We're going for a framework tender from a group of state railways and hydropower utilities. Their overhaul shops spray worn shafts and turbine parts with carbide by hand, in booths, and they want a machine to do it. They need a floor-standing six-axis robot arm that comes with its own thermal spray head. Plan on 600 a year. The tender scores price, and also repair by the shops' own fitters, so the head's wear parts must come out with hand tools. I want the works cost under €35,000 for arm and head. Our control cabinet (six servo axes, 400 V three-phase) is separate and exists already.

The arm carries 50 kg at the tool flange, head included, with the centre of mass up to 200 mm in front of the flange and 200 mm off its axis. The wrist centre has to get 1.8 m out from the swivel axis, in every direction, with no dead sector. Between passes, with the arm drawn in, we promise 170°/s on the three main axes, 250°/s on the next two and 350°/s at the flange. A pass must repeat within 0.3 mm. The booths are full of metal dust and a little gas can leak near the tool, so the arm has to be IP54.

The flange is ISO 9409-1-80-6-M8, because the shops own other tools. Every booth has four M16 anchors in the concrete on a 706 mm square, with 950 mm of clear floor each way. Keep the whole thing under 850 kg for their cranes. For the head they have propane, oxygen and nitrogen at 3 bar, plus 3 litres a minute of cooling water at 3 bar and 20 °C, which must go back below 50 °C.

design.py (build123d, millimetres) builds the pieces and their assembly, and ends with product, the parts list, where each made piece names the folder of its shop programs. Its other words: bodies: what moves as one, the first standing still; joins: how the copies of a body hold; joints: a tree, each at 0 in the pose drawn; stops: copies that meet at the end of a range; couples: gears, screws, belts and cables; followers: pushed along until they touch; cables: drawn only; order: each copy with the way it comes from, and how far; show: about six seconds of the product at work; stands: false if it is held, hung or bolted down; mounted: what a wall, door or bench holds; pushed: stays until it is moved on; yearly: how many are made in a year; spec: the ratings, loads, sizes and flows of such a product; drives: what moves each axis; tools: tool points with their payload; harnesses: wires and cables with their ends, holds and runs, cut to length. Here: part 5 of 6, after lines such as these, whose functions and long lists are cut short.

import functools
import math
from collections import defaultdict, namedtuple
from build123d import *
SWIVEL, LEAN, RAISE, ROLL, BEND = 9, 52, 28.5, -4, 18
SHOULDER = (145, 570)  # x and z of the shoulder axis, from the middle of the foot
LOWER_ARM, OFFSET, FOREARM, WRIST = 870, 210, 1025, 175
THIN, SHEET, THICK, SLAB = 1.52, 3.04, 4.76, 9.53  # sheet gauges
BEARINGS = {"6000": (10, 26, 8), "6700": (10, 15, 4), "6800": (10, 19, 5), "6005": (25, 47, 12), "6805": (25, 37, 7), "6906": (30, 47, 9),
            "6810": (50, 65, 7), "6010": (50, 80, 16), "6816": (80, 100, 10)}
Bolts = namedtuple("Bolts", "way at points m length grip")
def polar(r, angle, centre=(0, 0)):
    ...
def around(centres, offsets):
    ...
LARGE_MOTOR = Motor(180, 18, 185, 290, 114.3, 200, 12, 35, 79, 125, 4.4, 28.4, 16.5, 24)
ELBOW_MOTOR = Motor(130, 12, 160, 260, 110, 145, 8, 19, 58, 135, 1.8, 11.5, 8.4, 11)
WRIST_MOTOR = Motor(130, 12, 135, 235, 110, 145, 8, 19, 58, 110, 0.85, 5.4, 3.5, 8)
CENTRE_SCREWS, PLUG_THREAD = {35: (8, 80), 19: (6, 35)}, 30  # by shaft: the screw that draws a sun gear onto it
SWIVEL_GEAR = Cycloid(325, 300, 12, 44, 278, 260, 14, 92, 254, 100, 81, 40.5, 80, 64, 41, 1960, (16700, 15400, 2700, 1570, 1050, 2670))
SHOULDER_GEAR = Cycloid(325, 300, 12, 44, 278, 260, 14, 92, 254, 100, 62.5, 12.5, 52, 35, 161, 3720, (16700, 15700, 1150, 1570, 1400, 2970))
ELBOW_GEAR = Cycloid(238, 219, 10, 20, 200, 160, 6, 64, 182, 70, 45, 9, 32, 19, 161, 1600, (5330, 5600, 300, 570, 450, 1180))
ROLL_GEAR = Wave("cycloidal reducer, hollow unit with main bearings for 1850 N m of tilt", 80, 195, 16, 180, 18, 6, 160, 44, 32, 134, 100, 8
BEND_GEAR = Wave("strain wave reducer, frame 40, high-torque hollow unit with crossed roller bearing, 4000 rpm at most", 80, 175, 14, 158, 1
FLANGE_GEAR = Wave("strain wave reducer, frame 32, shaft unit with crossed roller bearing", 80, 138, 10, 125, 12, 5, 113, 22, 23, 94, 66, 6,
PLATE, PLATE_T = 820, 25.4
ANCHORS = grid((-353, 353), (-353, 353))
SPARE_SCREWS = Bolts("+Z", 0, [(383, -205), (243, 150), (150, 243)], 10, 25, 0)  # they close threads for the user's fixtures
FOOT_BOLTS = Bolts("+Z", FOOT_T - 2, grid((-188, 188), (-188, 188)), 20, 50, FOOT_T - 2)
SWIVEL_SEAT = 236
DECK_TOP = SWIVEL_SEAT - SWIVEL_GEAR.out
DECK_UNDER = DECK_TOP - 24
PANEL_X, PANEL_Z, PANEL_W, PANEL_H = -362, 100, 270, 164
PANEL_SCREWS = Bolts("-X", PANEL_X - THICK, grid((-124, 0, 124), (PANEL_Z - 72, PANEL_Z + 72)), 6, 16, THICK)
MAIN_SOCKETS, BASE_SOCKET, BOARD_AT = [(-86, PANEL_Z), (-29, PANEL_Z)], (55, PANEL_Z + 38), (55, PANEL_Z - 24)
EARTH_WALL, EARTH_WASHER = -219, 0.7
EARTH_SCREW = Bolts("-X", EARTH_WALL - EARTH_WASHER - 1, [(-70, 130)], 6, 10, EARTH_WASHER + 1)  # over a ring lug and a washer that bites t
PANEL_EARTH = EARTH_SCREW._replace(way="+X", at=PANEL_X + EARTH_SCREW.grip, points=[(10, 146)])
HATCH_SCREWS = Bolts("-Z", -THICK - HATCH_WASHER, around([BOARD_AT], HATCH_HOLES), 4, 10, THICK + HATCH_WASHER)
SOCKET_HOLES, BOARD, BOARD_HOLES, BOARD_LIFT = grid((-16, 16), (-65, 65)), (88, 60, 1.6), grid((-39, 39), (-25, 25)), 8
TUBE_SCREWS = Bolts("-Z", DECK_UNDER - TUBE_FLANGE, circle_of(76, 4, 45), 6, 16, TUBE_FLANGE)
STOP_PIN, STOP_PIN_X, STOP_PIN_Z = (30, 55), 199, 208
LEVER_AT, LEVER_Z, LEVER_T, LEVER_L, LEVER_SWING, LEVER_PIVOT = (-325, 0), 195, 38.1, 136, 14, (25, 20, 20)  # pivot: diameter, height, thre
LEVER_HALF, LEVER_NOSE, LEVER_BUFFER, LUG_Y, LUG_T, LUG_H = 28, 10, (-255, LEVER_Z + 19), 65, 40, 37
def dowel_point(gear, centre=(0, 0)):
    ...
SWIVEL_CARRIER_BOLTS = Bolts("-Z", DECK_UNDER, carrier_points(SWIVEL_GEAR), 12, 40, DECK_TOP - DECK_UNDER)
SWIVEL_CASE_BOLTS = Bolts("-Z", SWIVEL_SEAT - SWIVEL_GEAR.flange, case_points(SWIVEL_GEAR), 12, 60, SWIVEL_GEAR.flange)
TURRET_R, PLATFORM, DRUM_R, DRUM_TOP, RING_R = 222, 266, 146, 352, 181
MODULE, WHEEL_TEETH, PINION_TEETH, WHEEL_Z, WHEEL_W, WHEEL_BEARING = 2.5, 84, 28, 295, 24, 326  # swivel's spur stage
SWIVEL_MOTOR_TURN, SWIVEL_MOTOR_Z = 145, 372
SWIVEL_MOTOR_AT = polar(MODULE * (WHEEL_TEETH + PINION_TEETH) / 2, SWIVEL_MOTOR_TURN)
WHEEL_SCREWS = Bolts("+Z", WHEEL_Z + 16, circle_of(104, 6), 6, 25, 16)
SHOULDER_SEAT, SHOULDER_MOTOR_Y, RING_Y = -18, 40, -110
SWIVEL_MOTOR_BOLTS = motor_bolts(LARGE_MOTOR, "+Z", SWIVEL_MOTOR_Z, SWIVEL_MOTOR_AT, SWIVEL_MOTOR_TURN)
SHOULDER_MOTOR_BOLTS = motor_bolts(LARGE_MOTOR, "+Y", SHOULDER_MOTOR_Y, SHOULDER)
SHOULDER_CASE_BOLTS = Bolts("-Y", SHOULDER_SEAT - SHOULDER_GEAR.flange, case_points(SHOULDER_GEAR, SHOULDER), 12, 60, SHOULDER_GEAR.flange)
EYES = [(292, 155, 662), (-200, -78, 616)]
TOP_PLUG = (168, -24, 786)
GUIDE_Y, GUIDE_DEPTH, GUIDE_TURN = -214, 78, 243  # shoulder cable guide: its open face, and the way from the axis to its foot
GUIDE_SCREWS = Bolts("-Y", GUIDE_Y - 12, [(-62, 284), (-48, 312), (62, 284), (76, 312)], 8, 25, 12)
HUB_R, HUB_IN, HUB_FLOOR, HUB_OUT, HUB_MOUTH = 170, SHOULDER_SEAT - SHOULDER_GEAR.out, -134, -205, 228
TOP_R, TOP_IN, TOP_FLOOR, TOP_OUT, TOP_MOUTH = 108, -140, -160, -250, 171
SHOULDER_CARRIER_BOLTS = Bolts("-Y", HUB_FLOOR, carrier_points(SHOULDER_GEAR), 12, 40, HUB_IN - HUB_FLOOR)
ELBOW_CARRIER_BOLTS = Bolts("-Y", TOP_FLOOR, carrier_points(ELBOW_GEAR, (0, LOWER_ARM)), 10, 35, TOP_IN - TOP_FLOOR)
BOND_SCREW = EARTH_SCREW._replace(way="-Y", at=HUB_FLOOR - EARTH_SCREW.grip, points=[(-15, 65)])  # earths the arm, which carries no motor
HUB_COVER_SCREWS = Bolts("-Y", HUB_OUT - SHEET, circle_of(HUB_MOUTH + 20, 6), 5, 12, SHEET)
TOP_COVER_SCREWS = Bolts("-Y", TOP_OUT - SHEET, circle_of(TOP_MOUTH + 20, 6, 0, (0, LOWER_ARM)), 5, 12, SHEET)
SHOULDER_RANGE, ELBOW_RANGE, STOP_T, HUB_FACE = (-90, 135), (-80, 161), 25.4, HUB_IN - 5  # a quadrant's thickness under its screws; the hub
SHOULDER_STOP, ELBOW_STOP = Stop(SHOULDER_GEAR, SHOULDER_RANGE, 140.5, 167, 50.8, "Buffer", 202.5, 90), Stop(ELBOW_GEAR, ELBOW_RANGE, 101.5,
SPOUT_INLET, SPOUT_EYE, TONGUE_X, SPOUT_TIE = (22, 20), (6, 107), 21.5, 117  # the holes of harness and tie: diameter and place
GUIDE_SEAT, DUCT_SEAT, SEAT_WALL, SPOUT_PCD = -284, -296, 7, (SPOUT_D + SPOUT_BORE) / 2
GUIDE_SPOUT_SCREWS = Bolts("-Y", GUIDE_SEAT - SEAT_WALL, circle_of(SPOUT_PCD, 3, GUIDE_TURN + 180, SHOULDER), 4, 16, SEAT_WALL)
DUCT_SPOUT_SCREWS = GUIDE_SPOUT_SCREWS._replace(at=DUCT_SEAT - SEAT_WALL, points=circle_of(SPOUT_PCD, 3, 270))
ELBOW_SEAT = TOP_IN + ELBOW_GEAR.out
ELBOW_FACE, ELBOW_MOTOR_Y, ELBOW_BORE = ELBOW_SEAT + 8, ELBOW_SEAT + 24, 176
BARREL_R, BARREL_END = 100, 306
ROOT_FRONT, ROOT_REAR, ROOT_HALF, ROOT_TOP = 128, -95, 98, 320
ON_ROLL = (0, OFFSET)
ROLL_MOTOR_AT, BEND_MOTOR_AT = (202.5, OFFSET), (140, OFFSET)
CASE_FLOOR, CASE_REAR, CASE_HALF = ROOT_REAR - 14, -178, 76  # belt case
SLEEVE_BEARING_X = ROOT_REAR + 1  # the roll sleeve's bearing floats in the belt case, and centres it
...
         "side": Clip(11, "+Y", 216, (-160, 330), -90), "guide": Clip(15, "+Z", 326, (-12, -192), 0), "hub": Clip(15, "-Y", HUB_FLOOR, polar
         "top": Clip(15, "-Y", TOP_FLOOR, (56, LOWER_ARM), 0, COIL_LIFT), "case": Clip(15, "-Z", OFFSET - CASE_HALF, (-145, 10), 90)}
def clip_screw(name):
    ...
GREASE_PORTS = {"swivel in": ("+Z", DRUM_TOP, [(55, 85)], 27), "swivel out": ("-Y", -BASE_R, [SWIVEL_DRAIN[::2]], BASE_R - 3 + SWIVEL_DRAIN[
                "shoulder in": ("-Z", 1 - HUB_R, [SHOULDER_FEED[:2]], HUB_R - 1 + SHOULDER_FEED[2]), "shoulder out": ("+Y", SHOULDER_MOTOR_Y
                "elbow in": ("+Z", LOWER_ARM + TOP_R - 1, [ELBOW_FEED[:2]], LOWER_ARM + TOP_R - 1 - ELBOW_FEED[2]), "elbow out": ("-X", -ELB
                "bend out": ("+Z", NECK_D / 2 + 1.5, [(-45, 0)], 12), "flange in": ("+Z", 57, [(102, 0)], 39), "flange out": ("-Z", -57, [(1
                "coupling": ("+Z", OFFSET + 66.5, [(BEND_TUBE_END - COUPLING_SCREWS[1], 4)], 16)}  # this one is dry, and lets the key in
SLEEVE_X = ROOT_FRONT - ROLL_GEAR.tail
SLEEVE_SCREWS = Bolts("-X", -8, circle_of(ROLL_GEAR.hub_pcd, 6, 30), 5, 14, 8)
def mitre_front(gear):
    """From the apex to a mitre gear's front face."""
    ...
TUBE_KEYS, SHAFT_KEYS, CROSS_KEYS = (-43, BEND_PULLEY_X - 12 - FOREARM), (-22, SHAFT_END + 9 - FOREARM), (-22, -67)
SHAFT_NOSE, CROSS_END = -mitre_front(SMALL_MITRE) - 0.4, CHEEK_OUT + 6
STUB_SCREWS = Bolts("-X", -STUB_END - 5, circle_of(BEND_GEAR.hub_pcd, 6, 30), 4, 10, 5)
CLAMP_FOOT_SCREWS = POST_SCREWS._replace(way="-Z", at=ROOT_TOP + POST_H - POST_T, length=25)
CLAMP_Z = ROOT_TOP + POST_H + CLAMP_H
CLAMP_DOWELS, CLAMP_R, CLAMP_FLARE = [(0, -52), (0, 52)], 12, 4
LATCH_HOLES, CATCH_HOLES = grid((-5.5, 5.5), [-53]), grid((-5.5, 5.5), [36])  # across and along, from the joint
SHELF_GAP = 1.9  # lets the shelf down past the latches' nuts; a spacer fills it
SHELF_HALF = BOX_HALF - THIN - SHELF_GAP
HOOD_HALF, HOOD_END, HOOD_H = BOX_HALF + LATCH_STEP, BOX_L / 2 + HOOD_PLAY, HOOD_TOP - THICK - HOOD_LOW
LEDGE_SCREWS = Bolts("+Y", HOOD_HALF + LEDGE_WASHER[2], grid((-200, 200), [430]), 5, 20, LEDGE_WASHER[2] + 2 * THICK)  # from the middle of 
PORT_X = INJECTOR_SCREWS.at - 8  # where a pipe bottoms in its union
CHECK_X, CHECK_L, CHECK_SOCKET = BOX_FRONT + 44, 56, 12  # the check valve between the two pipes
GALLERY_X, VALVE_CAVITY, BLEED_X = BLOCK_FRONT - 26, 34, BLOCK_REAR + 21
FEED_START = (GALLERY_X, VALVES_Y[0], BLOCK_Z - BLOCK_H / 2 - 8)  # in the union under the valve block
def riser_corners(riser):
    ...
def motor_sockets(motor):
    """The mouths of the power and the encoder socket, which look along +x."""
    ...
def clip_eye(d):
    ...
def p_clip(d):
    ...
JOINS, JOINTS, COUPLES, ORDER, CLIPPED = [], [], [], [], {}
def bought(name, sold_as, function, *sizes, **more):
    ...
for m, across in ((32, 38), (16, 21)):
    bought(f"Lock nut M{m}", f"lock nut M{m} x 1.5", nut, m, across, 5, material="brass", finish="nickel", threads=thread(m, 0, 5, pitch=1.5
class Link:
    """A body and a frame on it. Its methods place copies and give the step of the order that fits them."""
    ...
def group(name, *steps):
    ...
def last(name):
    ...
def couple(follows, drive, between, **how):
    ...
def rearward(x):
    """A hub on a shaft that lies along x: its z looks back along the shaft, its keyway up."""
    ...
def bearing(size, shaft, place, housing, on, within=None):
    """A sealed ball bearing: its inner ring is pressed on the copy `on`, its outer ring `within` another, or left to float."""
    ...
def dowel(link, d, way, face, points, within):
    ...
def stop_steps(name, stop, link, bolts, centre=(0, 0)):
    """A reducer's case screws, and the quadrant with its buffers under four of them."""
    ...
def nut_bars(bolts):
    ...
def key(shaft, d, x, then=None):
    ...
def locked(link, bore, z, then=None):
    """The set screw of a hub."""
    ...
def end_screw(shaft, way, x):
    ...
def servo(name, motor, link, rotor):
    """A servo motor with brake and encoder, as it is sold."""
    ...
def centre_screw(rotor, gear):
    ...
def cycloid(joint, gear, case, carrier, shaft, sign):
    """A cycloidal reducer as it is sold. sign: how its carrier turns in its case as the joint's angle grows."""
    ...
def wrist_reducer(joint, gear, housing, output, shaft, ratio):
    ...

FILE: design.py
def plugged(name, link):
    way, at, points, _ = GREASE_PORTS[name]
    return link.fit("Port plug", *[spot(way, at - sense(way), *p) for p in points], way=way, travel=30)


def earthed(link, screw):
    return [link.fit(name, spot(screw.way, screw.at - sense(screw.way) * under, *screw.points[0]), way=screw.way, travel=160) for name, under in (("Earth lock washer", screw.grip), ("Earth screw", 0))]


def clip(name, link):
    d, way, at, place, turn, lift = CLIPS[name]
    piece = bought(f"Cable clip {d}", f"cushioned P-clip {d} x 14, M6", p_clip, d, material="steel", finish="zinc steel")
    seat = link.moved(spot(way, at + sense(way) * lift, *place) * Rot(0, 0, turn))
    spacer = [seat.fit("Clip spacer", Pos(0, 0, -lift))] if lift else []
    steps = *spacer, seat.fit(piece, travel=10), link.screws(clip_screw(name), 30, "-X" if link is base else None)  # the base's is reached through the panel's opening
    CLIPPED[name] = last(piece), seat
    return steps


# ---------------------------------------------------------------- the six axes
base = Link("base", Pos(0, 0, PLATE_T) * Rot(0, 0, -90))
turret = base.moved(Rot(0, 0, SWIVEL), "turret").hinge("swivel", base, "+Z", [-180 - SWIVEL, 180 - SWIVEL])
arm = turret.moved(Pos(SHOULDER[0], 0, SHOULDER[1]) * Rot(0, -LEAN, 0), "lower arm").hinge("shoulder", turret, "+Y", [LEAN + end for end in SHOULDER_RANGE])
elbow = arm.moved(Pos(0, 0, LOWER_ARM) * Rot(0, LEAN - RAISE, 0), "elbow housing").hinge("elbow", arm, "-Y", [LEAN - RAISE + end for end in ELBOW_RANGE])
forearm = elbow.moved(Pos(0, 0, OFFSET) * Rot(ROLL, 0, 0), "forearm").hinge("roll", elbow, "+X", [-360 - ROLL, 360 - ROLL])
duct = elbow.moved(Rot(0, DUCT_TURN, 0))
head = forearm.moved(Pos(FOREARM, 0, 0))
yoke = head.moved(Rot(0, -BEND, 0), "wrist").hinge("bend", forearm, "-Y", [-125 - BEND, 125 - BEND])
tool = yoke.moved(Pos(WRIST, 0, 0) * Rot(0, 90, 0), "tool").hinge("flange", yoke, "+Z", [-360, 360])

# ---------------------------------------------------------------- floor plate, base and swivel
ORDER += [{"put": base.put("Floor plate")},
          *[base.fit(name, *[Pos(x, y, z) for x, y in ANCHORS]) for name, z in (("Anchor stud", 60 - PLATE_T), ("Anchor washer", 0), ("Anchor nut", 3))]]
swivel_sun = turret.turning("swivel wheel", Rot(0, 0, SWIVEL_MOTOR_TURN) * spot("-Z", SWIVEL_SEAT))
wheel = turret.moved(Rot(0, 0, SWIVEL_MOTOR_TURN), swivel_sun.body)
swivel_gear = group("swivel gear", {"put": cycloid("swivel", SWIVEL_GEAR, turret.moved(spot("-Z", SWIVEL_SEAT)), base.moved(spot("-Z", SWIVEL_SEAT)), swivel_sun, 1)},
                    dowel(base, SWIVEL_GEAR.m, "-Z", DECK_TOP, [dowel_point(SWIVEL_GEAR)], "Swivel reducer carrier-1"),
                    wheel.fit("Swivel wheel", Pos(0, 0, WHEEL_Z)), wheel.screws(WHEEL_SCREWS), wheel.step(bearing("6816", wheel, Pos(0, 0, WHEEL_BEARING), turret, "Swivel wheel-1")))
lever = base.turning("stop lever", Pos(*LEVER_AT, LEVER_Z), limits=[-LEVER_SWING, LEVER_SWING])
stopped_base = group("stopped base", base.fit("Base"), *[base.fit("Buffer", spot(way, -sense(way) * LUG_Y, *LEVER_BUFFER), way=way, travel=20, then="+Z", press="Base-1") for way in ("+Y", "-Y")],
                     lever.fit("Stop lever"), base.fit("Lever pivot", Pos(*LEVER_AT, LEVER_Z)), plugged("swivel out", base))
foot = group("foot", turret.fit("Turret"), turret.fit("Tube seal", Pos(0, 0, WHEEL_BEARING + 12), way="-Z", press="Turret-1"),
             turret.fit("Stop pin", Pos(STOP_PIN_X, 0, STOP_PIN_Z), way="-Z", press="Turret-1"), turret.step(swivel_gear, "-Z"), turret.screws(SWIVEL_CASE_BOLTS),
             base.step(stopped_base, "-Z"), base.screws(SWIVEL_CARRIER_BOLTS),
             base.fit("Cable tube", Pos(0, 0, DECK_UNDER), way="-Z", travel=370), base.screws(TUBE_SCREWS))
ORDER += [base.step(foot), *base.screws_from_the_side(FOOT_BOLTS, 80), base.screws(SPARE_SCREWS), *earthed(base, EARTH_SCREW)]

swivel_motor = turret.moved(spot("-Z", SWIVEL_MOTOR_Z, *SWIVEL_MOTOR_AT) * Rot(0, 0, -SWIVEL_MOTOR_TURN))
swivel_rotor = swivel_motor.turning("swivel rotor", Rot(0, 0, 180 / PINION_TEETH))
pinion = swivel_rotor.moved(spot("-Z", LARGE_MOTOR.reach))
swivel_drive = group("swivel drive", {"put": servo("Large", LARGE_MOTOR, swivel_motor, swivel_rotor)}, pinion.fit("Swivel pinion", way="-Z"),
                     pinion.fit("Pinion set screw", spot("+Y", LARGE_MOTOR.shaft / 2 + 10, 0, WHEEL_W + 15), way="+Y", travel=20),
                     pinion.fit("Pinion washer", spot("-Z", 0), way="-Z"), pinion.screws(Bolts("-Z", -THICK, [(0, 0)], CENTRE_SCREWS[LARGE_MOTOR.shaft][0], 20, THICK)))
couple("swivel rotor", "swivel wheel", ["Swivel pinion-1", "Swivel wheel-1"], ratio=-WHEEL_TEETH / PINION_TEETH)
ORDER += [turret.step(swivel_drive, travel=500), turret.screws(SWIVEL_MOTOR_BOLTS, 400), turret.fit("Eye bolt", Pos(*EYES[0]) * Rot(0, 0, 115), Pos(*EYES[1])), turret.fit("Blanking plug", Pos(*TOP_PLUG)),
          plugged("swivel in", turret), turret.fit("Shoulder plug", *[spot("+Y", SHOULDER_MOTOR_Y, *p) for p in GREASE_PORTS["shoulder out"][2]], way="+Y", travel=30)]

# ---------------------------------------------------------------- shoulder and lower arm
shoulder_case = turret.moved(spot("-Y", SHOULDER_SEAT, *SHOULDER))
shoulder_rotor = shoulder_case.turning("shoulder rotor", Location())
shoulder_motor = turret.moved(spot("-Y", SHOULDER_MOTOR_Y, *SHOULDER) * Rot(0, 0, -90))
shoulder_gear = group("shoulder gear", {"put": cycloid("shoulder", SHOULDER_GEAR, shoulder_case, arm.moved(spot("-Y", SHOULDER_SEAT)), shoulder_rotor, -1)},
                      dowel(arm, SHOULDER_GEAR.m, "-Y", HUB_IN, [dowel_point(SHOULDER_GEAR)], "Shoulder reducer carrier-1"))
ORDER += [turret.step(shoulder_gear, "-Y", 160),
          *stop_steps("Shoulder stop", SHOULDER_STOP, turret, SHOULDER_CASE_BOLTS, SHOULDER),
          turret.step(servo("Large", LARGE_MOTOR, shoulder_motor, shoulder_rotor.moved(Pos(0, 0, SHOULDER_SEAT - SHOULDER_MOTOR_Y))), "+Y", 260), turret.screws(SHOULDER_MOTOR_BOLTS, 320), centre_screw(shoulder_rotor, SHOULDER_GEAR),
          arm.fit("Lower arm", way="-Y"), arm.screws(SHOULDER_CARRIER_BOLTS), plugged("shoulder in", arm), *earthed(arm, BOND_SCREW)]

# ---------------------------------------------------------------- elbow
elbow_case = elbow.moved(spot("-Y", ELBOW_SEAT))
elbow_rotor = elbow_case.turning("elbow rotor", Location())
elbow_motor = elbow.moved(spot("-Y", ELBOW_MOTOR_Y) * Rot(0, 0, 180))
elbow_drive = group("elbow drive", elbow_case.fit("Elbow adapter"),
                    elbow.step(servo("Elbow", ELBOW_MOTOR, elbow_motor, elbow_rotor.moved(Pos(0, 0, ELBOW_SEAT - ELBOW_MOTOR_Y))), "+Y"), elbow.screws(ELBOW_MOTOR_BOLTS, 290))
elbow_gear = group("elbow gear", {"put": cycloid("elbow", ELBOW_GEAR, elbow_case, arm.moved(spot("-Y", ELBOW_SEAT, 0, LOWER_ARM)), elbow_rotor, -1)},
                   dowel(arm, ELBOW_GEAR.m, "-Y", TOP_IN, [dowel_point(ELBOW_GEAR, (0, LOWER_ARM))], "Elbow reducer carrier-1"))
housing = group("elbow", elbow.fit("Elbow housing"), elbow.step(elbow_drive, "-Y", 330), elbow.step(elbow_gear, "-Y"), *stop_steps("Elbow stop", ELBOW_STOP, elbow, ELBOW_CASE_BOLTS),
                centre_screw(elbow_rotor, ELBOW_GEAR), plugged("elbow out", elbow))
ORDER += [elbow.step(housing, "+Y"), arm.screws(ELBOW_CARRIER_BOLTS), plugged("elbow in", arm)]

# ---------------------------------------------------------------- roll drive and forearm
roll = elbow.turning("roll sleeve", Pos(0, 0, OFFSET), "+X")
roll_seat = spot("+X", ROOT_FRONT)
roll_gear = group("roll gear", {"put": wrist_reducer("roll", ROLL_GEAR, Link(elbow.body, roll.frame * roll_seat), forearm.moved(roll_seat), roll.moved(roll_seat * Rot(0, 0, 30)), -ROLL_GEAR.ratio)},
                  dowel(forearm, 6, "+X", ROLL_FACE, [dowel_point(ROLL_GEAR)], "Roll reducer output-1"), roll.fit("Roll sleeve", Pos(SLEEVE_X, 0, 0), way="-X"), roll.moved(Pos(SLEEVE_X, 0, 0)).screws(SLEEVE_SCREWS))
# The belt case has no pilot in the housing: it slides onto the sleeve's bearing and is bolted where that puts it, in line with the reducer.
ORDER += [elbow.step(roll_gear, "+X", 300), elbow.screws(ROLL_CASE_BOLTS), elbow.step(bearing("6010", roll, rearward(SLEEVE_BEARING_X), elbow, "Roll sleeve-1"), "-X"),
          elbow.fit("Belt case", way="-X"), elbow.screws(BELT_CASE_BOLTS), key(roll, 50, ROLL_PULLEY_X - 14, "-X"), roll.fit("Roll pulley", rearward(ROLL_PULLEY_X), way="-X"), locked(roll.moved(rearward(ROLL_PULLEY_X)), 50, 4),
          forearm.fit("Roll flange", spot("+X", ROLL_FACE), way="+X"), forearm.screws(ROLL_FLANGE_BOLTS), forearm.fit("Forearm", way="+X"), *forearm.screws_from_the_side(FOREARM_BOLTS, 130)]


def belt_motor(joint, place, turn, pulley_place):
    """A wrist motor, its copies, and the step that adds its pulley, with the set screw started in it."""
    motor, rotor = elbow.moved(place * Rot(0, 0, turn)), elbow.turning(joint + " rotor", place)
    wheel = group(joint + " motor pulley", rotor.fit("Motor pulley", pulley_place), locked(rotor.moved(pulley_place), WRIST_MOTOR.shaft, 4))
    return motor, servo("Wrist", WRIST_MOTOR, motor, rotor), rotor.step(wheel)


# A belt's motor is drawn outward with a spring balance while its screws, whose heads lie outside, are tightened.
roll_motor, roll_servo, roll_motor_pulley = belt_motor("roll", spot("-X", ROOT_REAR, *ROLL_MOTOR_AT), 90, Pos(0, 0, ROOT_REAR - ROLL_PULLEY_X))
ORDER += [nut_bars(ROLL_MOTOR_BOLTS), elbow.step(roll_servo, "+X", 300), elbow.screws(ROLL_MOTOR_BOLTS, 270),
          elbow.fit("Roll belt", spot("+X", ROLL_PULLEY_X - 18, *ON_ROLL), way="-X"), roll_motor_pulley]
couple("roll rotor", "roll sleeve", ["Motor pulley-1", "Roll pulley-1"], belt="Roll belt-1")

# ---------------------------------------------------------------- wrist: two concentric shafts, three pairs of mitre gears and a belt
stub = head.turning("bend input", Rot(0, 0, -90) * Rot(180 / LARGE_MITRE.teeth, 0, 0), "+X")
bend_tube = head.turning("bend tube", Location(), "+X")
flange_shaft = head.turning("flange shaft", Location(), "+X")
across = Rot(0, 0, 90) * Rot(180 / SMALL_MITRE.teeth, 0, 0)
inner_cross, outer_cross = head.turning("inner cross shaft", across, "+X"), yoke.turning("outer cross shaft", Pos(CROSS_X, 0, 0) * across, "+X")
flange_input = yoke.turning("flange input", Pos(CROSS_X, 0, 0) * Rot(0, 0, 180), "+X")


def small_mitre(shaft):
    return shaft.fit("Small mitre gear", rearward(0), way="+X", travel=25), *end_screw(shaft, "+X", -mitre_front(SMALL_MITRE))


def cross_shaft(shaft, link, within, pulley):
    """The steps that seat a cross shaft with its gear, seal and bearings, and those that add its pulley.
    The bearing behind the gear locates the shaft; the other's outer ring floats, and a wave washer takes up their play."""
    web = CROSS_BEARINGS[0] - BEARINGS["6000"][2]
    unit = group(shaft.body, shaft.fit("Cross shaft"), shaft.step(bearing("6000", shaft, rearward(CROSS_BEARINGS[0]), link, last("Cross shaft"), within), "+X", 40), key(shaft, 10, CROSS_KEYS[0]), *small_mitre(shaft))
    return ([Link(link.body, shaft.frame).fit("Cross seal", rearward(web - 2), way="-X", travel=50, press=within), shaft.step(unit, "+X", 140), shaft.fit("Cross spacer", rearward(web), way="-X", travel=50),
             Link(link.body, shaft.frame).fit("Wave washer", rearward(CROSS_BEARINGS[1] + WAVE_WASHER[2]), way="-X", travel=50),
             shaft.step(bearing("6000", shaft, rearward(CROSS_BEARINGS[1]), link, last("Cross shaft")), "-X", 50), key(shaft, 10, CROSS_KEYS[1])],
            [shaft.fit(pulley, rearward(CROSS_BEARINGS[1] - 8), way="-X", travel=40), *end_screw(shaft, "-X", CROSS_END)])


inner_steps, inner_pulley = cross_shaft(inner_cross, head, "Wrist head-1", "Wrist drive pulley")
outer_steps, outer_pulley = cross_shaft(outer_cross, yoke, "Wrist cheek-1", "Wrist pulley")
cheek = group("cheek", yoke.fit("Wrist cheek"), *outer_steps, *outer_pulley)
eccentric = yoke.moved(spot("-Y", IDLER_SEAT, *IDLER_AT))
rollers = {f"idler {k + 1}": Pos(0, 0, IDLER_FOOT + k * BEARINGS["6000"][2]) for k in range(2)}
idler = group("idler", eccentric.fit("Idler eccentric"), *[eccentric.step(bearing("6000", eccentric, place, eccentric.turning(name, place), "Idler eccentric-1")) for name, place in rollers.items()])
flange_seat = spot("+X", FLANGE_SEAT)
flange_gear = group("flange gear", {"put": wrist_reducer("flange", FLANGE_GEAR, yoke.moved(flange_seat), yoke.moved(flange_seat * Rot(0, 0, 15), tool.body), yoke.moved(flange_seat * Rot(0, 0, 90), flange_input.body), FLANGE_GEAR.ratio)},
                    *small_mitre(flange_input))
bend_seat = spot("-Y", BEND_SEAT)
bend_gear = group("bend gear", {"put": wrist_reducer("bend", BEND_GEAR, yoke.moved(bend_seat), head.moved(bend_seat), stub.moved(spot("+X", -BEND_SEAT) * Rot(0, 0, 30)), BEND_GEAR.ratio + 1)},
                  stub.fit("Bend stub", way="-X"), stub.screws(STUB_SCREWS), key(stub, 25, TUBE_KEYS[0] + 2), stub.fit("Large mitre gear", rearward(0), way="+X"), locked(stub.moved(rearward(0)), 25, LARGE_MITRE.back - 9),
                  dowel(head, 6, "-Y", HEAD_LEFT, [dowel_point(BEND_GEAR)], "Bend reducer output-1"))
inner_shaft = group("inner shaft", flange_shaft.fit("Flange shaft"),
                    *[flange_shaft.step(bearing("6700", flange_shaft, rearward(x), bend_tube, "Flange shaft-1"), way, 450) for x, way in zip(STEADIES, ("+X", "-X"))],
                    flange_shaft.step(bearing("6800", flange_shaft, rearward(-SMALL_MITRE.back), bend_tube, "Flange shaft-1", "Bend nose-1"), "+X"), key(flange_shaft, 10, SHAFT_KEYS[0]), *small_mitre(flange_shaft))
outer_shaft = group("outer shaft", bend_tube.fit("Bend nose"), bend_tube.fit("Steady sleeve", Pos(SPLICES[0], 0, 0), way="-X", press="Bend nose-1"), bend_tube.fit("Bend tube", way="-X", press="Steady sleeve-1"),
                    bend_tube.fit("Steady sleeve", Pos(SPLICES[1], 0, 0), way="-X", press="Bend tube-1"), bend_tube.fit("Bend tail", way="-X", press="Steady sleeve-2"))
collar = bend_tube.moved(rearward(NECK_X - 5))
shafts = group("shafts", head.fit("Cartridge", spot("+X", NECK_X)), head.fit("Cartridge seal", rearward(CARTRIDGE_NOSE - SEAL_SET_BACK), way="+X", press="Cartridge-1"),
               head.step(bearing("6005", bend_tube, rearward(CARTRIDGE_NOSE), head, "Bend nose-1", "Cartridge-1"), "+X"), head.step(outer_shaft, "-X", 200),
               head.step(bearing("6906", collar, Pos(0, 0, -BEARINGS["6906"][2]), head, "Bend nose-1", "Cartridge-1"), "-X", 1100), collar.fit("Shaft collar", travel=1100), locked(collar, 30, 9),
               head.step(bearing("6005", bend_tube, rearward(SPLICES[1]), head, "Steady sleeve-2"), "-X", 400),
               key(bend_tube, 25, TUBE_KEYS[0]), bend_tube.fit("Large mitre gear", rearward(0), way="+X"), locked(bend_tube.moved(rearward(0)), 25, LARGE_MITRE.back - 9), head.step(inner_shaft, "+X", 1250))
pinned_flange = group("pinned flange", tool.fit("Tool flange"), tool.fit("Tool pin", Pos(*TOOL_PIN, -10), press="Tool flange-1"))
# The wrist is built with its bend axis upright. The cheek's bearing centres the yoke, which has play round the reducer's housing; only then do the cap's bolts clamp these two.
wrist = group("wrist", head.fit("Wrist head"), *inner_steps, head.step(bearing("6810", head, spot("-Y", CHEEK_IN - 1), yoke, "Wrist head-1"), "-Y"),
              yoke.fit("Wrist yoke", way="+Y", travel=140), yoke.step(bend_gear, "+Y"), head.screws(BEND_OUT_BOLTS, 130), yoke.step(cheek, "-Y"), yoke.screws(CHEEK_BOLTS),
              yoke.fit("Wrist cap", spot("+Y", BEND_SEAT), way="+Y"), yoke.screws(CAP_BOLTS), yoke.fit("Grease plug", spot("+Y", CAP_TOP), way="+Y"), plugged("bend out", head), plugged("flange in", yoke), plugged("flange out", yoke),
              yoke.fit("Wrist belt", spot("-Y", CROSS_END + 10), way="-Y"), *inner_pulley, yoke.step(idler, "-Y"), yoke.screws(IDLER_SCREW),
              yoke.fit("Cheek cover", spot("-Y", CHEEK_OUT), way="-Y"), yoke.screws(CHEEK_COVER_SCREWS),
              yoke.step(flange_gear, "+X"), yoke.screws(FLANGE_CASE_BOLTS), tool.step(pinned_flange), Link(tool.body, yoke.frame).screws(TOOL_FLANGE_BOLTS), head.step(shafts, "-X", 200))
couple("bend tube", "bend input", ["Large mitre gear-2", "Large mitre gear-1"], ratio=-1)
couple("outer cross shaft", "flange input", ["Small mitre gear-2", "Small mitre gear-3"], ratio=-1)
couple("inner cross shaft", "outer cross shaft", ["Wrist drive pulley-1", "Wrist pulley-1"], belt="Wrist belt-1")
for k, name in enumerate(rollers, 5):
    couple(name, "outer cross shaft", [f"Bearing 6000 outer ring-{k}", "Wrist pulley-1"], belt="Wrist belt-1", crossed=True)
couple("flange shaft", "inner cross shaft", ["Small mitre gear-4", "Small mitre gear-1"], ratio=-1)

bend_pulley, coupling = bend_tube.moved(rearward(BEND_PULLEY_X - FOREARM)), flange_shaft.moved(rearward(BEND_TUBE_END - FOREARM))
ORDER += [head.step(wrist, "+X", 1100), *head.screws_from_the_side(NECK_BOLTS), head.step(bearing("6805", bend_tube, rearward(SLEEVE_END + 7 - FOREARM), roll, "Bend tail-1"), "-X"),
          key(bend_tube, 25, TUBE_KEYS[1]), bend_pulley.fit("Bend pulley"), locked(bend_pulley, 25, 4, "+Z"),
          head.step(bearing("6800", flange_shaft, rearward(BEND_TUBE_END + 5 - FOREARM), bend_tube, "Flange shaft-1", "Bend tail-1"), "-X"),
          key(flange_shaft, 10, SHAFT_KEYS[1]), coupling.fit("Coupling"), locked(coupling, 10, 11)]
bend_motor, bend_servo, bend_motor_pulley = belt_motor("bend", spot("+X", BEND_MOTOR_X, *BEND_MOTOR_AT), -90, spot("-Z", BEND_PULLEY_X - BEND_MOTOR_X))
flange_motor = elbow.moved(spot("+X", FLANGE_MOTOR_X, *ON_ROLL) * Rot(0, 0, -90))
bend_drive = group("bend drive", {"put": bend_servo}, bend_motor_pulley)
rear_cover = group("rear cover", elbow.fit("Motor cover"), nut_bars(BEND_MOTOR_BOLTS))
ORDER += [elbow.fit("Bend belt", spot("+X", BEND_PULLEY_X - 18, *ON_ROLL), way="-X"), dowel(elbow, 6, "-X", CASE_REAR, MOTOR_COVER_DOWELS, "Belt case-1"), elbow.step(rear_cover, "-X"), elbow.screws(MOTOR_COVER_SCREWS),
          elbow.step(bend_drive, "-X"), elbow.screws(BEND_MOTOR_BOLTS, 270), elbow.fit("Belt lid", Pos(0, 0, OFFSET + CASE_HALF)), elbow.screws(BELT_LID_SCREWS),
          elbow.step(servo("Wrist", WRIST_MOTOR, flange_motor, flange_shaft.moved(spot("+X", FLANGE_MOTOR_X - FOREARM) * Rot(0, 0, 90))), "-X"), elbow.screws(FLANGE_MOTOR_BOLTS, 270),
          coupling.fit("Set screw", spot("+X", keyway_top(WRIST_MOTOR.shaft) + 7.8, 0, COUPLING_SCREWS[1]), way="+X", travel=70), plugged("coupling", elbow)]
couple("bend rotor", "bend tube", ["Motor pulley-2", "Bend pulley-1"], belt="Bend belt-1")

# ---------------------------------------------------------------- covers, ducts, panels and the hose clamp
PLUGS = [motor.moved(motor_sockets(LARGE_MOTOR)[0] * spot("+X", 0) * Rot(0, 0, turn)) for motor, turn in ((swivel_motor, 90), (shoulder_motor, -140))]
WRIST_PLUGS = {(k, axis, kind): motor.moved(socket * spot("+X", 0) * Rot(0, 0, turn)) for k, (axis, motor) in enumerate((("roll", roll_motor), ("bend", bend_motor), ("flange", flange_motor)), 1)
               for kind, socket, turn in zip(("motor", "encoder"), motor_sockets(WRIST_MOTOR), (90, 65))}
socket_plate = elbow.moved(spot("+X", ROOT_FRONT))
user_plate = group("socket plate", socket_plate.fit("Socket plate"), socket_plate.fit("User socket", Pos(*SOCKET_AT, THIN)), socket_plate.fit("Lock nut M32", Pos(*SOCKET_AT, -5), way="-Z"),
                   socket_plate.fit("Hole plug", Pos(*AIR_PORT_AT), travel=10))
panel = base.moved(spot("+X", PANEL_X - THICK))
connectors = group("connector panel", panel.fit("Connector panel"), *[panel.fit(name, spot("-Z", 0, *p), way="-Z") for name, p in zip(("Main socket", "Signal socket"), MAIN_SOCKETS)],
                   panel.screws(Bolts("-Z", -4, around(MAIN_SOCKETS, SOCKET_HOLES), 4, 8, 4)), panel.fit("User socket", spot("-Z", 0, *BASE_SOCKET), way="-Z"), panel.fit("Lock nut M32", Pos(*BASE_SOCKET, THICK)),
                   *earthed(base, PANEL_EARTH))
battery = group("battery", panel.fit("Battery hatch", Pos(*BOARD_AT, -THICK)), panel.fit("Standoff", *[Pos(*p) for p in around([BOARD_AT], BOARD_HOLES)]), panel.fit("Battery board", Pos(*BOARD_AT, BOARD_LIFT)),
                panel.screws(Bolts("+Z", BOARD_LIFT + BOARD[2], around([BOARD_AT], BOARD_HOLES), 3, 6, BOARD[2])))
clamp = elbow.moved(Pos(POST_AT[0] - 10, POST_AT[1], CLAMP_Z))
ORDER += [*[plug.fit(f"Wrist {kind} plug", travel=9, then="-X") for (_, _, kind), plug in WRIST_PLUGS.items()], *[plug.fit("Motor plug", travel=20) for plug in PLUGS]]
# Here the harness is drawn through the open castings and the loose elbow duct. It is clipped with each axis in the middle of its range, and then covered.
ORDER += [step for link, names in ((base, ["base"]), (turret, ["drum", "platform", "side", "guide"]), (arm, ["hub", "top"]), (elbow, ["case"])) for name in names for step in clip(name, link)]
SPOUTS = {"shoulder spout": turret.moved(spot("-Y", GUIDE_SEAT, *SHOULDER) * Rot(0, 0, GUIDE_TURN) * Rot(180, 0, 0)), "elbow spout": duct.moved(spot("-Y", DUCT_SEAT) * Rot(0, 0, 90) * Rot(180, 0, 0))}
for (label, spout), (name, seat, screws) in zip(SPOUTS.items(), (("Shoulder cover", spot("-Y", HUB_OUT), HUB_COVER_SCREWS), ("Elbow cover", spot("-Y", TOP_OUT, 0, LOWER_ARM), TOP_COVER_SCREWS))):
    in_grommet = group(label, spout.fit("Harness spout"), arm.fit("Cover grommet", seat, way="-Y"))
    rear, front = (arm.moved(seat * Rot(0, 0, turn)).fit(name, travel=10, then="+X") for turn in (180, 0))
    ORDER += [rear, arm.step(in_grommet, "-Y"), front, arm.screws(screws)]

ORDER += [*[elbow.fit("Window cover", Pos(WINDOW_X - THIN / 2, 0, 0) * Rot(0, turn, 0) * spot("+X", -THIN / 2), way=(-1, 0, s), travel=40) for turn, s in ((0, 1), (180, -1))], elbow.screws(WINDOW_SCREWS),
          *[elbow.fit(f"Plug grommet {d}", spot("-X", WINDOW_X, y, 0), way="-X", travel=20) for d, (y, _) in WINDOW_PLUGS.items()],
          base.fit("Tube bush", Pos(0, 0, DRUM_TOP + 2), travel=20, press="Cable tube-1"), elbow.fit("Elbow bush", spot("-X", ROOT_REAR, *HARNESS_EXIT), way="-X", travel=15, then=(-1, 0, -1), press="Elbow housing-1"),
          turret.fit("Shoulder guide", way="-Y"), turret.screws(GUIDE_SCREWS), turret.screws(GUIDE_SPOUT_SCREWS),
          duct.fit("Elbow duct", way="-Y"), duct.screws(DUCT_SCREWS), duct.screws(DUCT_SPOUT_SCREWS),
          elbow.fit("Side plate", spot("-Y", BARREL_END + SLAB), way="+Y"), elbow.screws(SIDE_SCREWS), elbow.screws(SIDE_CASE_SCREWS),
          elbow.step(user_plate, "+X", 40), elbow.screws(SOCKET_PLATE_SCREWS), base.step(connectors, "-X"), base.screws(PANEL_SCREWS),
          base.step(battery, "-X"), panel.fit("Hatch lock washer", *[spot("-Z", -THICK, *p) for p in HATCH_SCREWS.points], way="-Z"), panel.screws(HATCH_SCREWS),
          elbow.fit("Post foot", Plane((POST_X + POST_T, POST_AT[1], ROOT_TOP), (0, -1, 0), (-1, 0, 0)).location), elbow.screws(POST_SCREWS),
          elbow.fit("Hose post", Plane((POST_X, POST_AT[1], ROOT_TOP + POST_H), (0, 1, 0), (-1, 0, 0)).location), elbow.screws(POST_LAP_SCREWS), elbow.nuts("Nut M8", POST_LAP_SCREWS),
          clamp.fit("Clamp foot", spot("-Z", 0)), elbow.screws(CLAMP_FOOT_SCREWS), dowel(clamp, 6, "+Z", 0, CLAMP_DOWELS, "Clamp foot-1"), clamp.fit("Clamp cap")]
for turn in (0, 180):
    flank = clamp.moved(Rot(0, 0, turn) * spot("-Y", -CLAMP_W / 2))
    ORDER += [flank.fit("Tall catch"), flank.fit("Latch"), flank.screws(Bolts("+Z", 1.2, CATCH_HOLES + LATCH_HOLES, 3, 10, 1.2))]

# ---------------------------------------------------------------- spray head
# A shot: propane and oxygen fill chamber and barrel (0.4 litres), nitrogen sweeps gallery and pipe clear as far as the injector plate,
# and a puff of nitrogen through powder valve and injector hangs the powder in the barrel. With all four valves shut the spark fires
# in the fresh mixture between plate and injector's tip. A check valve keeps the shot out of each line.
# Two shots a second are 11 kW; 2.5 litres of water a minute take a third of that, and warm by 21 K.
# A jet ahead of the nitrogen valve flushes the case without pause, out through the vents in its floor
upright = lambda x, y, z: Plane((x, y, z), (-1, 0, 0), (0, 1, 0)).location  # a sheet that looks to the left
sides = [tool.moved(Pos(BOX_MID, 0, 0) * Rot(0, 0, turn)) for turn in (0, 180)]
case = group("case", tool.fit("Case front", spot("+X", BOX_FRONT - THIN, 0, BOX_FLOOR)),  # TIG welded at its corners
             *[side.fit("Case side", spot("-Y", BOX_HALF, 0, BOX_FLOOR), way="+Y", weld="Case front-1") for side in sides], tool.fit("Case rear", spot("+X", BOX_REAR, 0, BOX_FLOOR), way="-X", weld="Case side-1"),
             *[side.clinch(3, "-Y", BOX_HALF - THIN, around([(x - BOX_MID, HOOD_LOW) for x in LATCHES_X], LATCH_HOLES), f"Case side-{k + 1}") for k, side in enumerate(sides)],
             tool.fit("Bulkhead union", *[spot("+X", BOX_FRONT, *p) for p in FRONT_GLANDS], way="+X"), tool.fit("Lock nut M16", *[spot("-X", BOX_FRONT - THIN, *p) for p in FRONT_GLANDS], way="-X"),
             tool.fit("Rear gland", spot("-X", BOX_REAR, *REAR_GLAND), way="-X"), tool.fit("Lock nut M32", spot("+X", BOX_REAR + THIN, *REAR_GLAND), way="+X"))
JOINS.append(["Case rear-1", "Case side-2", "weld"])
shelf = group("shelf", tool.fit("Shelf", Pos(BOX_MID, -SHELF_HALF, SHELF_Z)), tool.clinch(5, "-Z", SHELF_Z, IGNITER_SCREWS.points, "Shelf-1"),
              *[side.clinch(5, "-Y", SHELF_HALF - SHEET, [(x - BOX_MID, SHELF_SCREW_Z) for x in SHELF_SCREWS_X], "Shelf-1") for side in sides],
              tool.fit("Ignition unit", Pos(IGNITER_X, 0, SHELF_Z + SHEET)), tool.screws(IGNITER_SCREWS),
              tool.fit("Pillar", *[Pos(PILLAR_X, y, SHELF_Z + SHEET) for _, y in PILLAR_TOP_SCREWS.points]), tool.screws(PILLAR_FOOT_SCREWS))
valves = group("valves", tool.fit("Valve block", Pos(0, 0, BLOCK_Z)),
               *[tool.fit(name, spot("-X", BLOCK_REAR, y, BLOCK_Z), way="-X") for name, y in zip(("Hose nipple", "Oxygen nipple", "Purge fitting"), VALVES_Y)],
               tool.fit("Gas valve", *[spot("+X", BLOCK_FRONT, y, BLOCK_Z) for y in VALVES_Y], way="+X"),
               *[tool.fit("Gallery plug", spot(way, y, GALLERY_X, BLOCK_Z), way=way) for way, y in zip(("-Y", "+Y"), BLOCK_Y)],
               tool.fit("Union", spot("-Z", BLOCK_Z - BLOCK_H / 2, *FEED_START[:2]), way="-Z"), tool.fit("Bleed jet", spot("-Z", BLOCK_Z - BLOCK_H / 2, BLEED_X, VALVES_Y[2]), way="-Z"))
gun = tool.moved(Pos(0, 0, GUN_Z))
port = lambda name: spot("-X", INJECTOR_SCREWS.at, *PORTS[name])
barrel = group("barrel", gun.fit("Barrel", spot("+X", NECK_END)), gun.fit("Barrel flange", spot("+X", NECK_END), way="-X", weld="Barrel-1"),  # TIG welded
               *[step for name, (x, _, _) in COLLARS.items() for step in (gun.fit(name, spot("+X", x), way="+X", travel=400), locked(gun.moved(spot("+X", x)), BARREL_D, 0))],
               gun.fit("Muzzle", spot("+X", MUZZLE), way="+X", weld="Barrel-1"))
breech = gun.moved(Pos(CHAMBER_X, 0, 0))
in_groove = lambda groove: spot("+X", (groove[0] + groove[1]) / 2)
liner = group("liner", breech.fit("Barrel liner"), *[breech.fit("Liner ring", in_groove(groove), way=way, travel=30) for groove, way in zip(LINER_GROOVES, ("-X", "+X"))],
              *[breech.fit("Liner cord", spot("+X", CORD_ENDS[0], 0, sense(way) * ((LINER_WAIST + CORD_D) / 2 - CORD_GROOVE[1] - 0.1)), way=way, travel=10, glue="Barrel liner-1") for way in ("+Z", "-Z")])  # bonded, so that the barrel slides over them
cup = group("cup", breech.fit("Chamber liner"), breech.fit("Jacket ring", in_groove(JACKET_GROOVE), way="+X", travel=90))
injector = group("injector", breech.fit("Injector plate"), breech.fit("Powder injector", Pos(INJECTOR_FACE, *PORTS["powder"]), way="+X"))
water = [breech.moved(spot("-Y", -r, x, 0) * Rot(0, 0, turn)) for (x, r, _), turn in zip(WATER_PORTS, (225, 270))]
chamber = group("chamber", breech.fit("Chamber"), gun.step(cup, "-X"), gun.fit("Chamber ring", spot("+X", CHAMBER_X), way="-X"), gun.step(injector, "-X"), gun.screws(INJECTOR_SCREWS),
                gun.step(liner, "+X"), breech.fit("Dog screw", spot("-Z", LINER_FLAT - LINER_D / 2 - 10.2, LINER_DOG_X, 0), way="-Z"), gun.fit("Spark plug", port("spark"), way="-X"),
                *[gun.fit("Union", port(name), way="-X") for name in ("sensor", "gas", "powder")], *[elbow_seat.fit("Water elbow") for elbow_seat in water],
                tool.fit("Gun saddle", Pos(SADDLE_X, 0, SADDLE_Z), way="-Z"), tool.screws(CHAMBER_BOLTS))
latches = [side.moved(upright(x - BOX_MID, BOX_HALF, HOOD_LOW)) for side in sides for x in LATCHES_X]
saddle_latch = tool.moved(upright(SADDLE_X, SADDLE_HALF - LATCH_STEP, SADDLE_Z))  # steadies the gun while the legs' bolts are out
CATCH_SCREWS = Bolts("+Z", LATCH_STEP + 1.2, CATCH_HOLES, 3, 16, 1.2 + 2 * THICK)
hood = group("hood", tool.fit("Hood top", Pos(BOX_MID, 0, HOOD_TOP - THICK)),  # cemented
             *[side.fit("Hood side", upright(0, HOOD_HALF - THICK, HOOD_LOW), way="-Z", glue="Hood top-1") for side in sides],
             *[side.fit("Hood ledge", upright(0, HOOD_HALF - 2 * THICK, BOX_RIM), way="-Y", travel=30, glue=f"Hood side-{k + 1}") for k, side in enumerate(sides)],
             tool.fit("Hood front", spot("+X", BOX_MID + HOOD_END, 0, HOOD_LOW), way="-Z", glue="Hood top-1"), tool.fit("Hood rear", spot("+X", BOX_MID - HOOD_END - THICK, 0, HOOD_LOW), way="-Z", glue="Hood top-1"),
             *[step for latch in latches for step in (latch.fit("Catch", Pos(0, 0, LATCH_STEP)), latch.screws(CATCH_SCREWS), latch.nuts("Nut M3", CATCH_SCREWS))],
             *[step for side in sides for step in (side.fit("Hood washer", *[spot("+Y", HOOD_HALF, *p) for p in LEDGE_SCREWS.points], way="+Y"), side.screws(LEDGE_SCREWS), side.nuts("Nut M5", LEDGE_SCREWS, "-Z"))])


def riser_ends(name, riser):
    """A riser's foot in its union, and its top."""
    start = gun.moved(Pos(PORT_X, *PORTS[name]) * Rot(riser.lean, 0, 0))
    return start, start.moved(Pos(riser_corners(riser)[-1]) * Rot(0, riser.angle - 90, 0))


(sensor_foot, sensor), (powder_foot, powder) = riser_ends("sensor", SENSOR_PIPE), riser_ends("powder", POWDER_PIPE)
# The head is built and tried for leaks on the bench.
spray_head = group(
    "spray head", tool.fit("Carrier plate", Pos(0, 0, ADAPTER_H)), tool.step(case), tool.screws(BOX_SCREWS), tool.step(shelf, travel=240),
    *[side.fit("Shelf spacer", upright(BOX_MID, SHELF_HALF, SHELF_SCREW_Z), travel=30, then=(0, -1, 20)) for side in sides],
    *[side.fit("Case strip", upright(BOX_MID, BOX_HALF, SHELF_SCREW_Z), way="+Y") for side in sides],
    *[side.screws(Bolts("+Y", BOX_HALF + THIN, [(x - BOX_MID, SHELF_SCREW_Z) for x in SHELF_SCREWS_X], 5, 12, 2 * THIN + SHELF_GAP + SHEET)) for side in sides],
    tool.fit("Powder valve", spot("+X", BOX_REAR + THIN, *POWDER_VALVE), way="+X", travel=30, then="+Z"), tool.fit("Lock nut M16", spot("-X", BOX_REAR, *POWDER_VALVE), way="-X"),
    tool.fit("Gun leg", Pos(SADDLE_X, LEG_Y, BOX_FLOOR), Pos(SADDLE_X, -LEG_Y, BOX_FLOOR)), tool.step(chamber), tool.screws(LEG_BOLTS),
    gun.fit("Barrel ring", spot("-X", NECK_END - SEAL_T / 2), way="+X", travel=460), gun.step(barrel, "+X", 460), *gun.screws_from_the_side(BARREL_BOLTS),
    # Each "crimp" is the ferrule of a compression fitting, which its nut closes on the pipe
    gun.fit("Gas pipe", spot("-X", PORT_X, *PORTS["gas"]), way="-X", travel=15, then="+Y", crimp="Union-3"),
    gun.fit("Check valve", spot("+X", CHECK_X, *PORTS["gas"]), way="-X", travel=15, then="+Y", crimp="Gas pipe-1"),
    tool.fit("Feed pipe", Pos(FEED_START), way="-X", travel=70, then="+Z", crimp="Check valve-1"), tool.step(valves), tool.screws(PILLAR_TOP_SCREWS),
    sensor_foot.fit("Sensor pipe", way="-X", travel=15, crimp="Union-2"), sensor.fit("Pressure sensor", crimp="Sensor pipe-1"),
    powder_foot.fit("Powder pipe", way="-X", travel=15, crimp="Union-4"), powder.fit("Powder check valve", Pos(0, 0, -CHECK_SOCKET), crimp="Powder pipe-1"), tool.step(hood),
    saddle_latch.fit("Catch", Pos(0, 0, LATCH_STEP)), saddle_latch.screws(CATCH_SCREWS._replace(length=6)),
    *[step for latch in (*latches, saddle_latch) for step in (latch.fit("Latch"), latch.screws(Bolts("+Z", 1.2, LATCH_HOLES, 3, 6, 1.2)))])
JOINS.append(["Feed pipe-1", "Union-1", "crimp"])
ORDER += [tool.fit("Tool adapter"), tool.screws(TOOL_BOLTS, 130), tool.step(spray_head), *tool.screws_from_the_side(CARRIER_BOLTS)]

# ================================================================ wiring
# The controller stands in a cabinet of its own
#   Main socket:   six amplifiers, 400 V three-phase with earth. Rated and peak current, then the contacts here and at the motor:
#                  shoulder 16.5 and 41 A on 70 and 46; swivel 16.5 and 29 A on 40 and 46; elbow 8.4 and 21 A on 40 and 28; wrist 3.5 and 7.2 A on 10 and 12.
#                  Six brake outputs, 24 V 0.9 A. The cabinet fuses both; its stop circuit cuts both, and the brakes close.
#                  The frame's terminals earth base and panel, and a contact the lower arm. All 400 V wires lie in a closed sleeve, which the plugs' glands grip.
#   Signal socket: six encoder inputs, each with 5 V 0.15 A in one screened cable and a twisted serial pair in another.
#   Battery board: 3.6 V 0.1 mA from its cell to each encoder, by way of the signal socket's spare pins.
#   User sockets:  four screened cores from the base to the elbow, 24 V 2 A.
#   Spray head:    24 V 3.5 A by its own cable to the ignition unit, which feeds four valves (0.35 A), the sensor and the spark plug.
#                  The spark returns through chamber, saddle, carrier plate, case and shelf to the unit's earthed foot.
# Wires and cables lie loose and greased in the sleeve, and no screened cable is thicker than 3, which bears 660 degrees of twist a metre each way.
# The swivel twists the 330 that lie along its axis by 550 degrees a metre. Shoulder and elbow only wind and unwind a flat coil round their axes.
# The spouts' inlets are closed round the sleeve with silicone.
def end(link, on, by, at, out, **more):
    return {"on": on, "by": by, "at": link.at(*at), "out": link.way(out), **more}


def hold(name):
    (copy, link), d = CLIPPED[name], CLIPS[name].d
    return {"by": copy, "after": copy, "at": link.at(clip_eye(d)[0], 0, clip_eye(d)[1]), "along": link.way("+Y")}


def run(start, length, *ways, cover="sleeve"):
    """From an end or a hold, over points given on links, to the next."""
    via = [start, length]
    for item in ways[:-1]:
        if isinstance(item, Link):
            link = item
        else:
            via.append(link.at(*item))
    return {"via": [*via, ways[-1]], **({"cover": cover} if cover else {})}


def coil(y, centre, start, finish, radii):
    """Points of a spiral about a hub's axis, between two angles."""
    return [tuple(point("Y", y, *polar(r, start + (finish - start) * k / (len(radii) + 1), centre))) for k, r in enumerate(radii, 1)]


MOTORS = {"swivel": (swivel_motor, LARGE_MOTOR, "Large motor frame-1", 4), "shoulder": (shoulder_motor, LARGE_MOTOR, "Large motor frame-2", 6), "elbow": (elbow_motor, ELBOW_MOTOR, "Elbow motor frame-1", 2.5),
          "roll": (roll_motor, WRIST_MOTOR, "Wrist motor frame-1", 0.75), "bend": (bend_motor, WRIST_MOTOR, "Wrist motor frame-2", 0.75), "flange": (flange_motor, WRIST_MOTOR, "Wrist motor frame-3", 0.75)}
CONTACTS = {70: (4, -29), 40: (8, 0), 10: (36, 29)}  # the main socket's modules by their amps: count and place
PHASES = {"shoulder": (70, 0), "swivel": (40, 0), "elbow": (40, 4), "roll": (10, 12), "bend": (10, 16), "flange": (10, 20)}  # module, and the pins before theirs; the brakes have the first twelve of 10 A
on_socket = lambda v: (MAIN_SOCKETS[0][0], PANEL_Z + v, 8)
ENDS = {f"power {amps}": end(panel, "Connector panel-1", f"heavy-duty {count}", on_socket(v), "+Z", drawn="Main socket-1", amps=amps, fitted_in_place=True) for amps, (count, v) in CONTACTS.items()}
ENDS |= {"battery": {"board": "Battery board-1", "ref": "J1"},
         "signal": end(panel, "Connector panel-1", "heavy-duty 64", (*MAIN_SOCKETS[1], 8), "+Z", drawn="Signal socket-1", amps=10, fitted_in_place=True),
         "bond": end(arm, "Earth lock washer-2", "ring M6", tuple(point("Y", HUB_FLOOR - EARTH_WASHER, *BOND_SCREW.points[0])), "-X", row=arm.way("-Y")),
         "user in": end(panel, "Connector panel-1", "M23 4", (*BASE_SOCKET, 16), "+Z", drawn="User socket-2", fitted_in_place=True),
         "user out": end(socket_plate, "Socket plate-1", "M23 4", (*SOCKET_AT, THIN - 16), "-Z", drawn="User socket-1", fitted_in_place=True)}
WIRES = [["PE", "power 10.25", "bond.1", "2.5 mm2 PTFE flex green-yellow", 0]]
CABLES = [{"kind": "4x0.14 screened PTFE robot cable", "d": 3, "from": "user in", "to": "user out", "cores": [[f"user {k}", str(k), str(k), colour, 2] for k, colour in enumerate(("brown", "white", "blue", "black"), 1)]}]
for k, (axis, (link, motor, frame, mm2)) in enumerate(MOTORS.items()):
    power, encoder = (tuple(socket.position) for socket in motor_sockets(motor))
    marked = {"row": link.way("+Y"), "keyed": "axis label and length"}
    if motor is LARGE_MOTOR:
        ENDS[f"{axis} motor"] = end(PLUGS[k], frame, "M40 7", (62, 0, 78), "+X", drawn=f"Motor plug-{k + 1}", fitted_in_place=True)
    elif motor is ELBOW_MOTOR:
        ENDS[f"{axis} motor"] = end(link, frame, "M23 6", power, "+X", fitted_in_place=True, **marked)
    ENDS[f"{axis} encoder"] = end(link, frame, "M12 8", encoder, "+X", **marked)
    leads = [("U", mm2, "red", motor.amps), ("V", mm2, "white", motor.amps), ("W", mm2, "blue", motor.amps), ("PE", mm2, "green-yellow", 0), ("brake+", 0.5, "yellow", 0.9), ("brake-", 0.5, "black", 0.9)]
    module, before = PHASES[axis]
    pins = [f"power {module}.{before + pin}" for pin in (1, 2, 3, 4)] + [f"power 10.{2 * k + pin}" for pin in (1, 2)]
    WIRES += [["PE" if net == "PE" else f"{axis} {net}", pins[pin], f"{axis} motor.{pin + 1}", f"{size} mm2 PTFE flex {colour}", amps] for pin, (net, size, colour, amps) in enumerate(leads)]
    cores = [(f"{axis} 5V", "red", 0.15), (f"{axis} 0V", "black", 0.15), (f"{axis} data+", "blue", 0.02), (f"{axis} data-", "white", 0.02), ("BAT", "orange", 0.001), ("GND", "grey", 0.001)]
    for kind, d, its in (("4x0.14 screened PTFE robot cable", 3, (1, 2, 5, 6)), ("2x0.14 screened twisted PTFE robot cable", 2.6, (3, 4))):
        CABLES.append({"kind": kind, "d": d, "from": "signal", "to": f"{axis} encoder", "cores": [[net, str(6 * k + pin), str(pin), colour, amps] for pin, (net, colour, amps) in enumerate(cores, 1) if pin in its]})
    WIRES += [[net, f"battery.{2 * k + pin}", f"signal.{6 * k + 4 + pin}", f"AWG24 {colour}", amps] for pin, (net, colour, amps) in enumerate(cores[4:], 1)]
for (k, axis, kind), plug in WRIST_PLUGS.items():
    ENDS[f"{axis} {kind}"] = end(plug, f"Wrist motor frame-{k}", "M12 power 6" if kind == "motor" else "M12 8", (30, 0, 17), "+X", drawn=f"Wrist {kind} plug-{k}", keyed="axis label and length", fitted_in_place=True)

BREAKOUTS = {"power": (base, (-300, -72, PANEL_Z), (1, 0.6, 0)), "panel": (base, (-235, -25, 100), "+X"), "to user": (elbow, (-50, -16, 118), "-X"), "rear": (elbow, (-206, -2, 113), "-X"), "to elbow": (elbow, (-200, 70, 20), (0.5, 1, -0.5)), "to roll": (elbow, (-70, 202, 112), "+X"),
             "to bend": (elbow, (-205, 125, 75), (-0.7, 0.6, 0.4)), "to flange": (elbow, (-270, 0, 100), "-X")}
ARM_HARNESS = {
    "name": "Arm", "after": "Motor plug-2", "ends": ENDS, "wires": WIRES, "cables": CABLES,

    "holds": {name: hold(name) for name in CLIPS} | {name: {"at": link.at(*at), "along": link.way(along)} for name, (link, at, along) in BREAKOUTS.items()}
    | {name: {"tie": f"Harness spout-{k}", "after": "@" + name, "at": spout.at(TONGUE_X - CLIPS["hub"].d / 2 - 0.3, 0, SPOUT_TIE), "along": spout.way("+Y")} for k, (name, spout) in enumerate(SPOUTS.items(), 1)},
    "runs": [*[run(f"power {amps}", 72 if v else 62, "power") for amps, (_, v) in CONTACTS.items()], run("power", 85, "panel"), run("signal", 140, "panel"), run("user in", 165, base, (-280, 20, 120), "panel", cover=None), run("battery", 210, base, (-290, 25, 75), "signal", cover="ties"),
             run("panel", 95, "base"),
             run("base", 700, base, (-100, -28, 70), (-50, -18, 26), (-8, -3, 42), (0, 0, 90), (0, 0, 340), turret, (0, -6, 400), (0, -50, 410), "drum"),
             run("drum", 345, turret, (-30, -165, 365), (-130, -160, 325), (-195, -110, 282), "platform"),
             run("platform", 365, turret, (-290, 30, 290), (-290, 130, 320), (-259, 176, 385), "swivel motor"),
             run("platform", 510, turret, (-275, 10, 330), (-290, 120, 520), (-272, 182, 605), "swivel encoder"),
             run("platform", 425, turret, (-275, 30, 280), (-290, 130, 305), (-272, 200, 350), (-228, 232, 345), "side"),
             run("side", 295, turret, (-60, 235, 335), (40, 240, 380), "shoulder motor"),
             run("side", 395, turret, (-40, 240, 325), (100, 280, 340), "shoulder encoder"),
             run("drum", 90, "guide"),
             run("guide", 435, turret, (28, -245, 355), (75, -260, 440), SPOUTS["shoulder spout"], (40, 0, 17), (8, 0, 28), (0, -6, 55), (4, -20, 96), "shoulder spout"),
             run("shoulder spout", 520, arm, *coil(GUIDE_SEAT + SPOUT_TIE, (0, 0), GUIDE_TURN - LEAN, HUB_CLIP_TURN - 360, (32, 58, 76, 86, 92, 94, 94, 92)), "hub"),
             run("hub", 88, arm, (-66, -156, 66), "bond", cover=None), run("hub", 870, arm, (-40, -175, 140), (25, -215, 420), (60, -200, 740), "top"),
             run("top", 470, arm, *coil(DUCT_SEAT + SPOUT_TIE - 6, (0, LOWER_ARM), 0, 450 + RAISE - LEAN - DUCT_TURN, (79, 81, 81, 79, 73, 62, 47, 28)), "elbow spout"),
             run("elbow spout", 825, SPOUTS["elbow spout"], (4, -20, 96), (0, -6, 55), (8, 0, 28), (40, 0, 17), duct, (10, -333, 190), (10, -320, 265), (10, -200, 272), (0, -100, 270), elbow, (20, -68, 222), (10, -58, 165), "to user"),
             run("to user", 280, elbow, (30, 30, 108), (70, 70, 70), (70, 108, 32), "user out", cover=None), run("to user", 100, "case"),
             run("case", 65, "rear"), run("rear", 165, elbow, (-245, 25, 65), "to elbow"), run("rear", 350, elbow, (-240, 70, 100), (-190, 180, 108), "to roll"), run("rear", 140, "to bend"), run("rear", 67, "to flange"),
             *[run(f"to {axis}", length, f"{axis} {plug}") for axis, lengths in {"elbow": (88, 155), "roll": (65, 170), "bend": (95, 190), "flange": (75, 170)}.items()
               for length, plug in zip(lengths, ("motor", "encoder"))]]}


def earth_wire(name, v, washer, screw, out, length, *points):
    """From a terminal of the main socket's frame to a ring lug."""
    lug = end(base, washer, "ring M6", (screw.at - sense(screw.way) * (screw.grip - EARTH_WASHER), *screw.points[0]), out, row=base.way(screw.way))
    return {"name": name, "after": washer, "ends": {"frame": end(panel, "Main socket-1", "ferrule", on_socket(v), "+Z"), "lug": lug},
            "runs": [run("frame", length, base, *points, "lug", cover=None)], "wires": [["PE", "frame.1", "lug.1", "6 mm2 PTFE flex green-yellow", 0]]}


UNIT_TOP, UNIT_FRONT, VALVE_TIP = SHELF_Z + SHEET + 80, IGNITER_X + 70, BLOCK_FRONT + 60
pair = lambda name, amps: [[f"{name}+", "1", "1", "brown", amps], [f"{name}-", "2", "2", "blue", amps]]
on_unit = lambda x, y: end(tool, "Ignition unit-1", "M8 3", (IGNITER_X + x, y, UNIT_TOP), "+Z", keyed="label")


def head_cable(name, cable, start, finish, length, *points):
    return {"name": name, "after": "Powder check valve-1", "ends": {"a": start, "b": finish}, "runs": [run("a", length, tool, *points, "b", cover=None)], "cables": [{"from": "a", "to": "b", **cable}]}
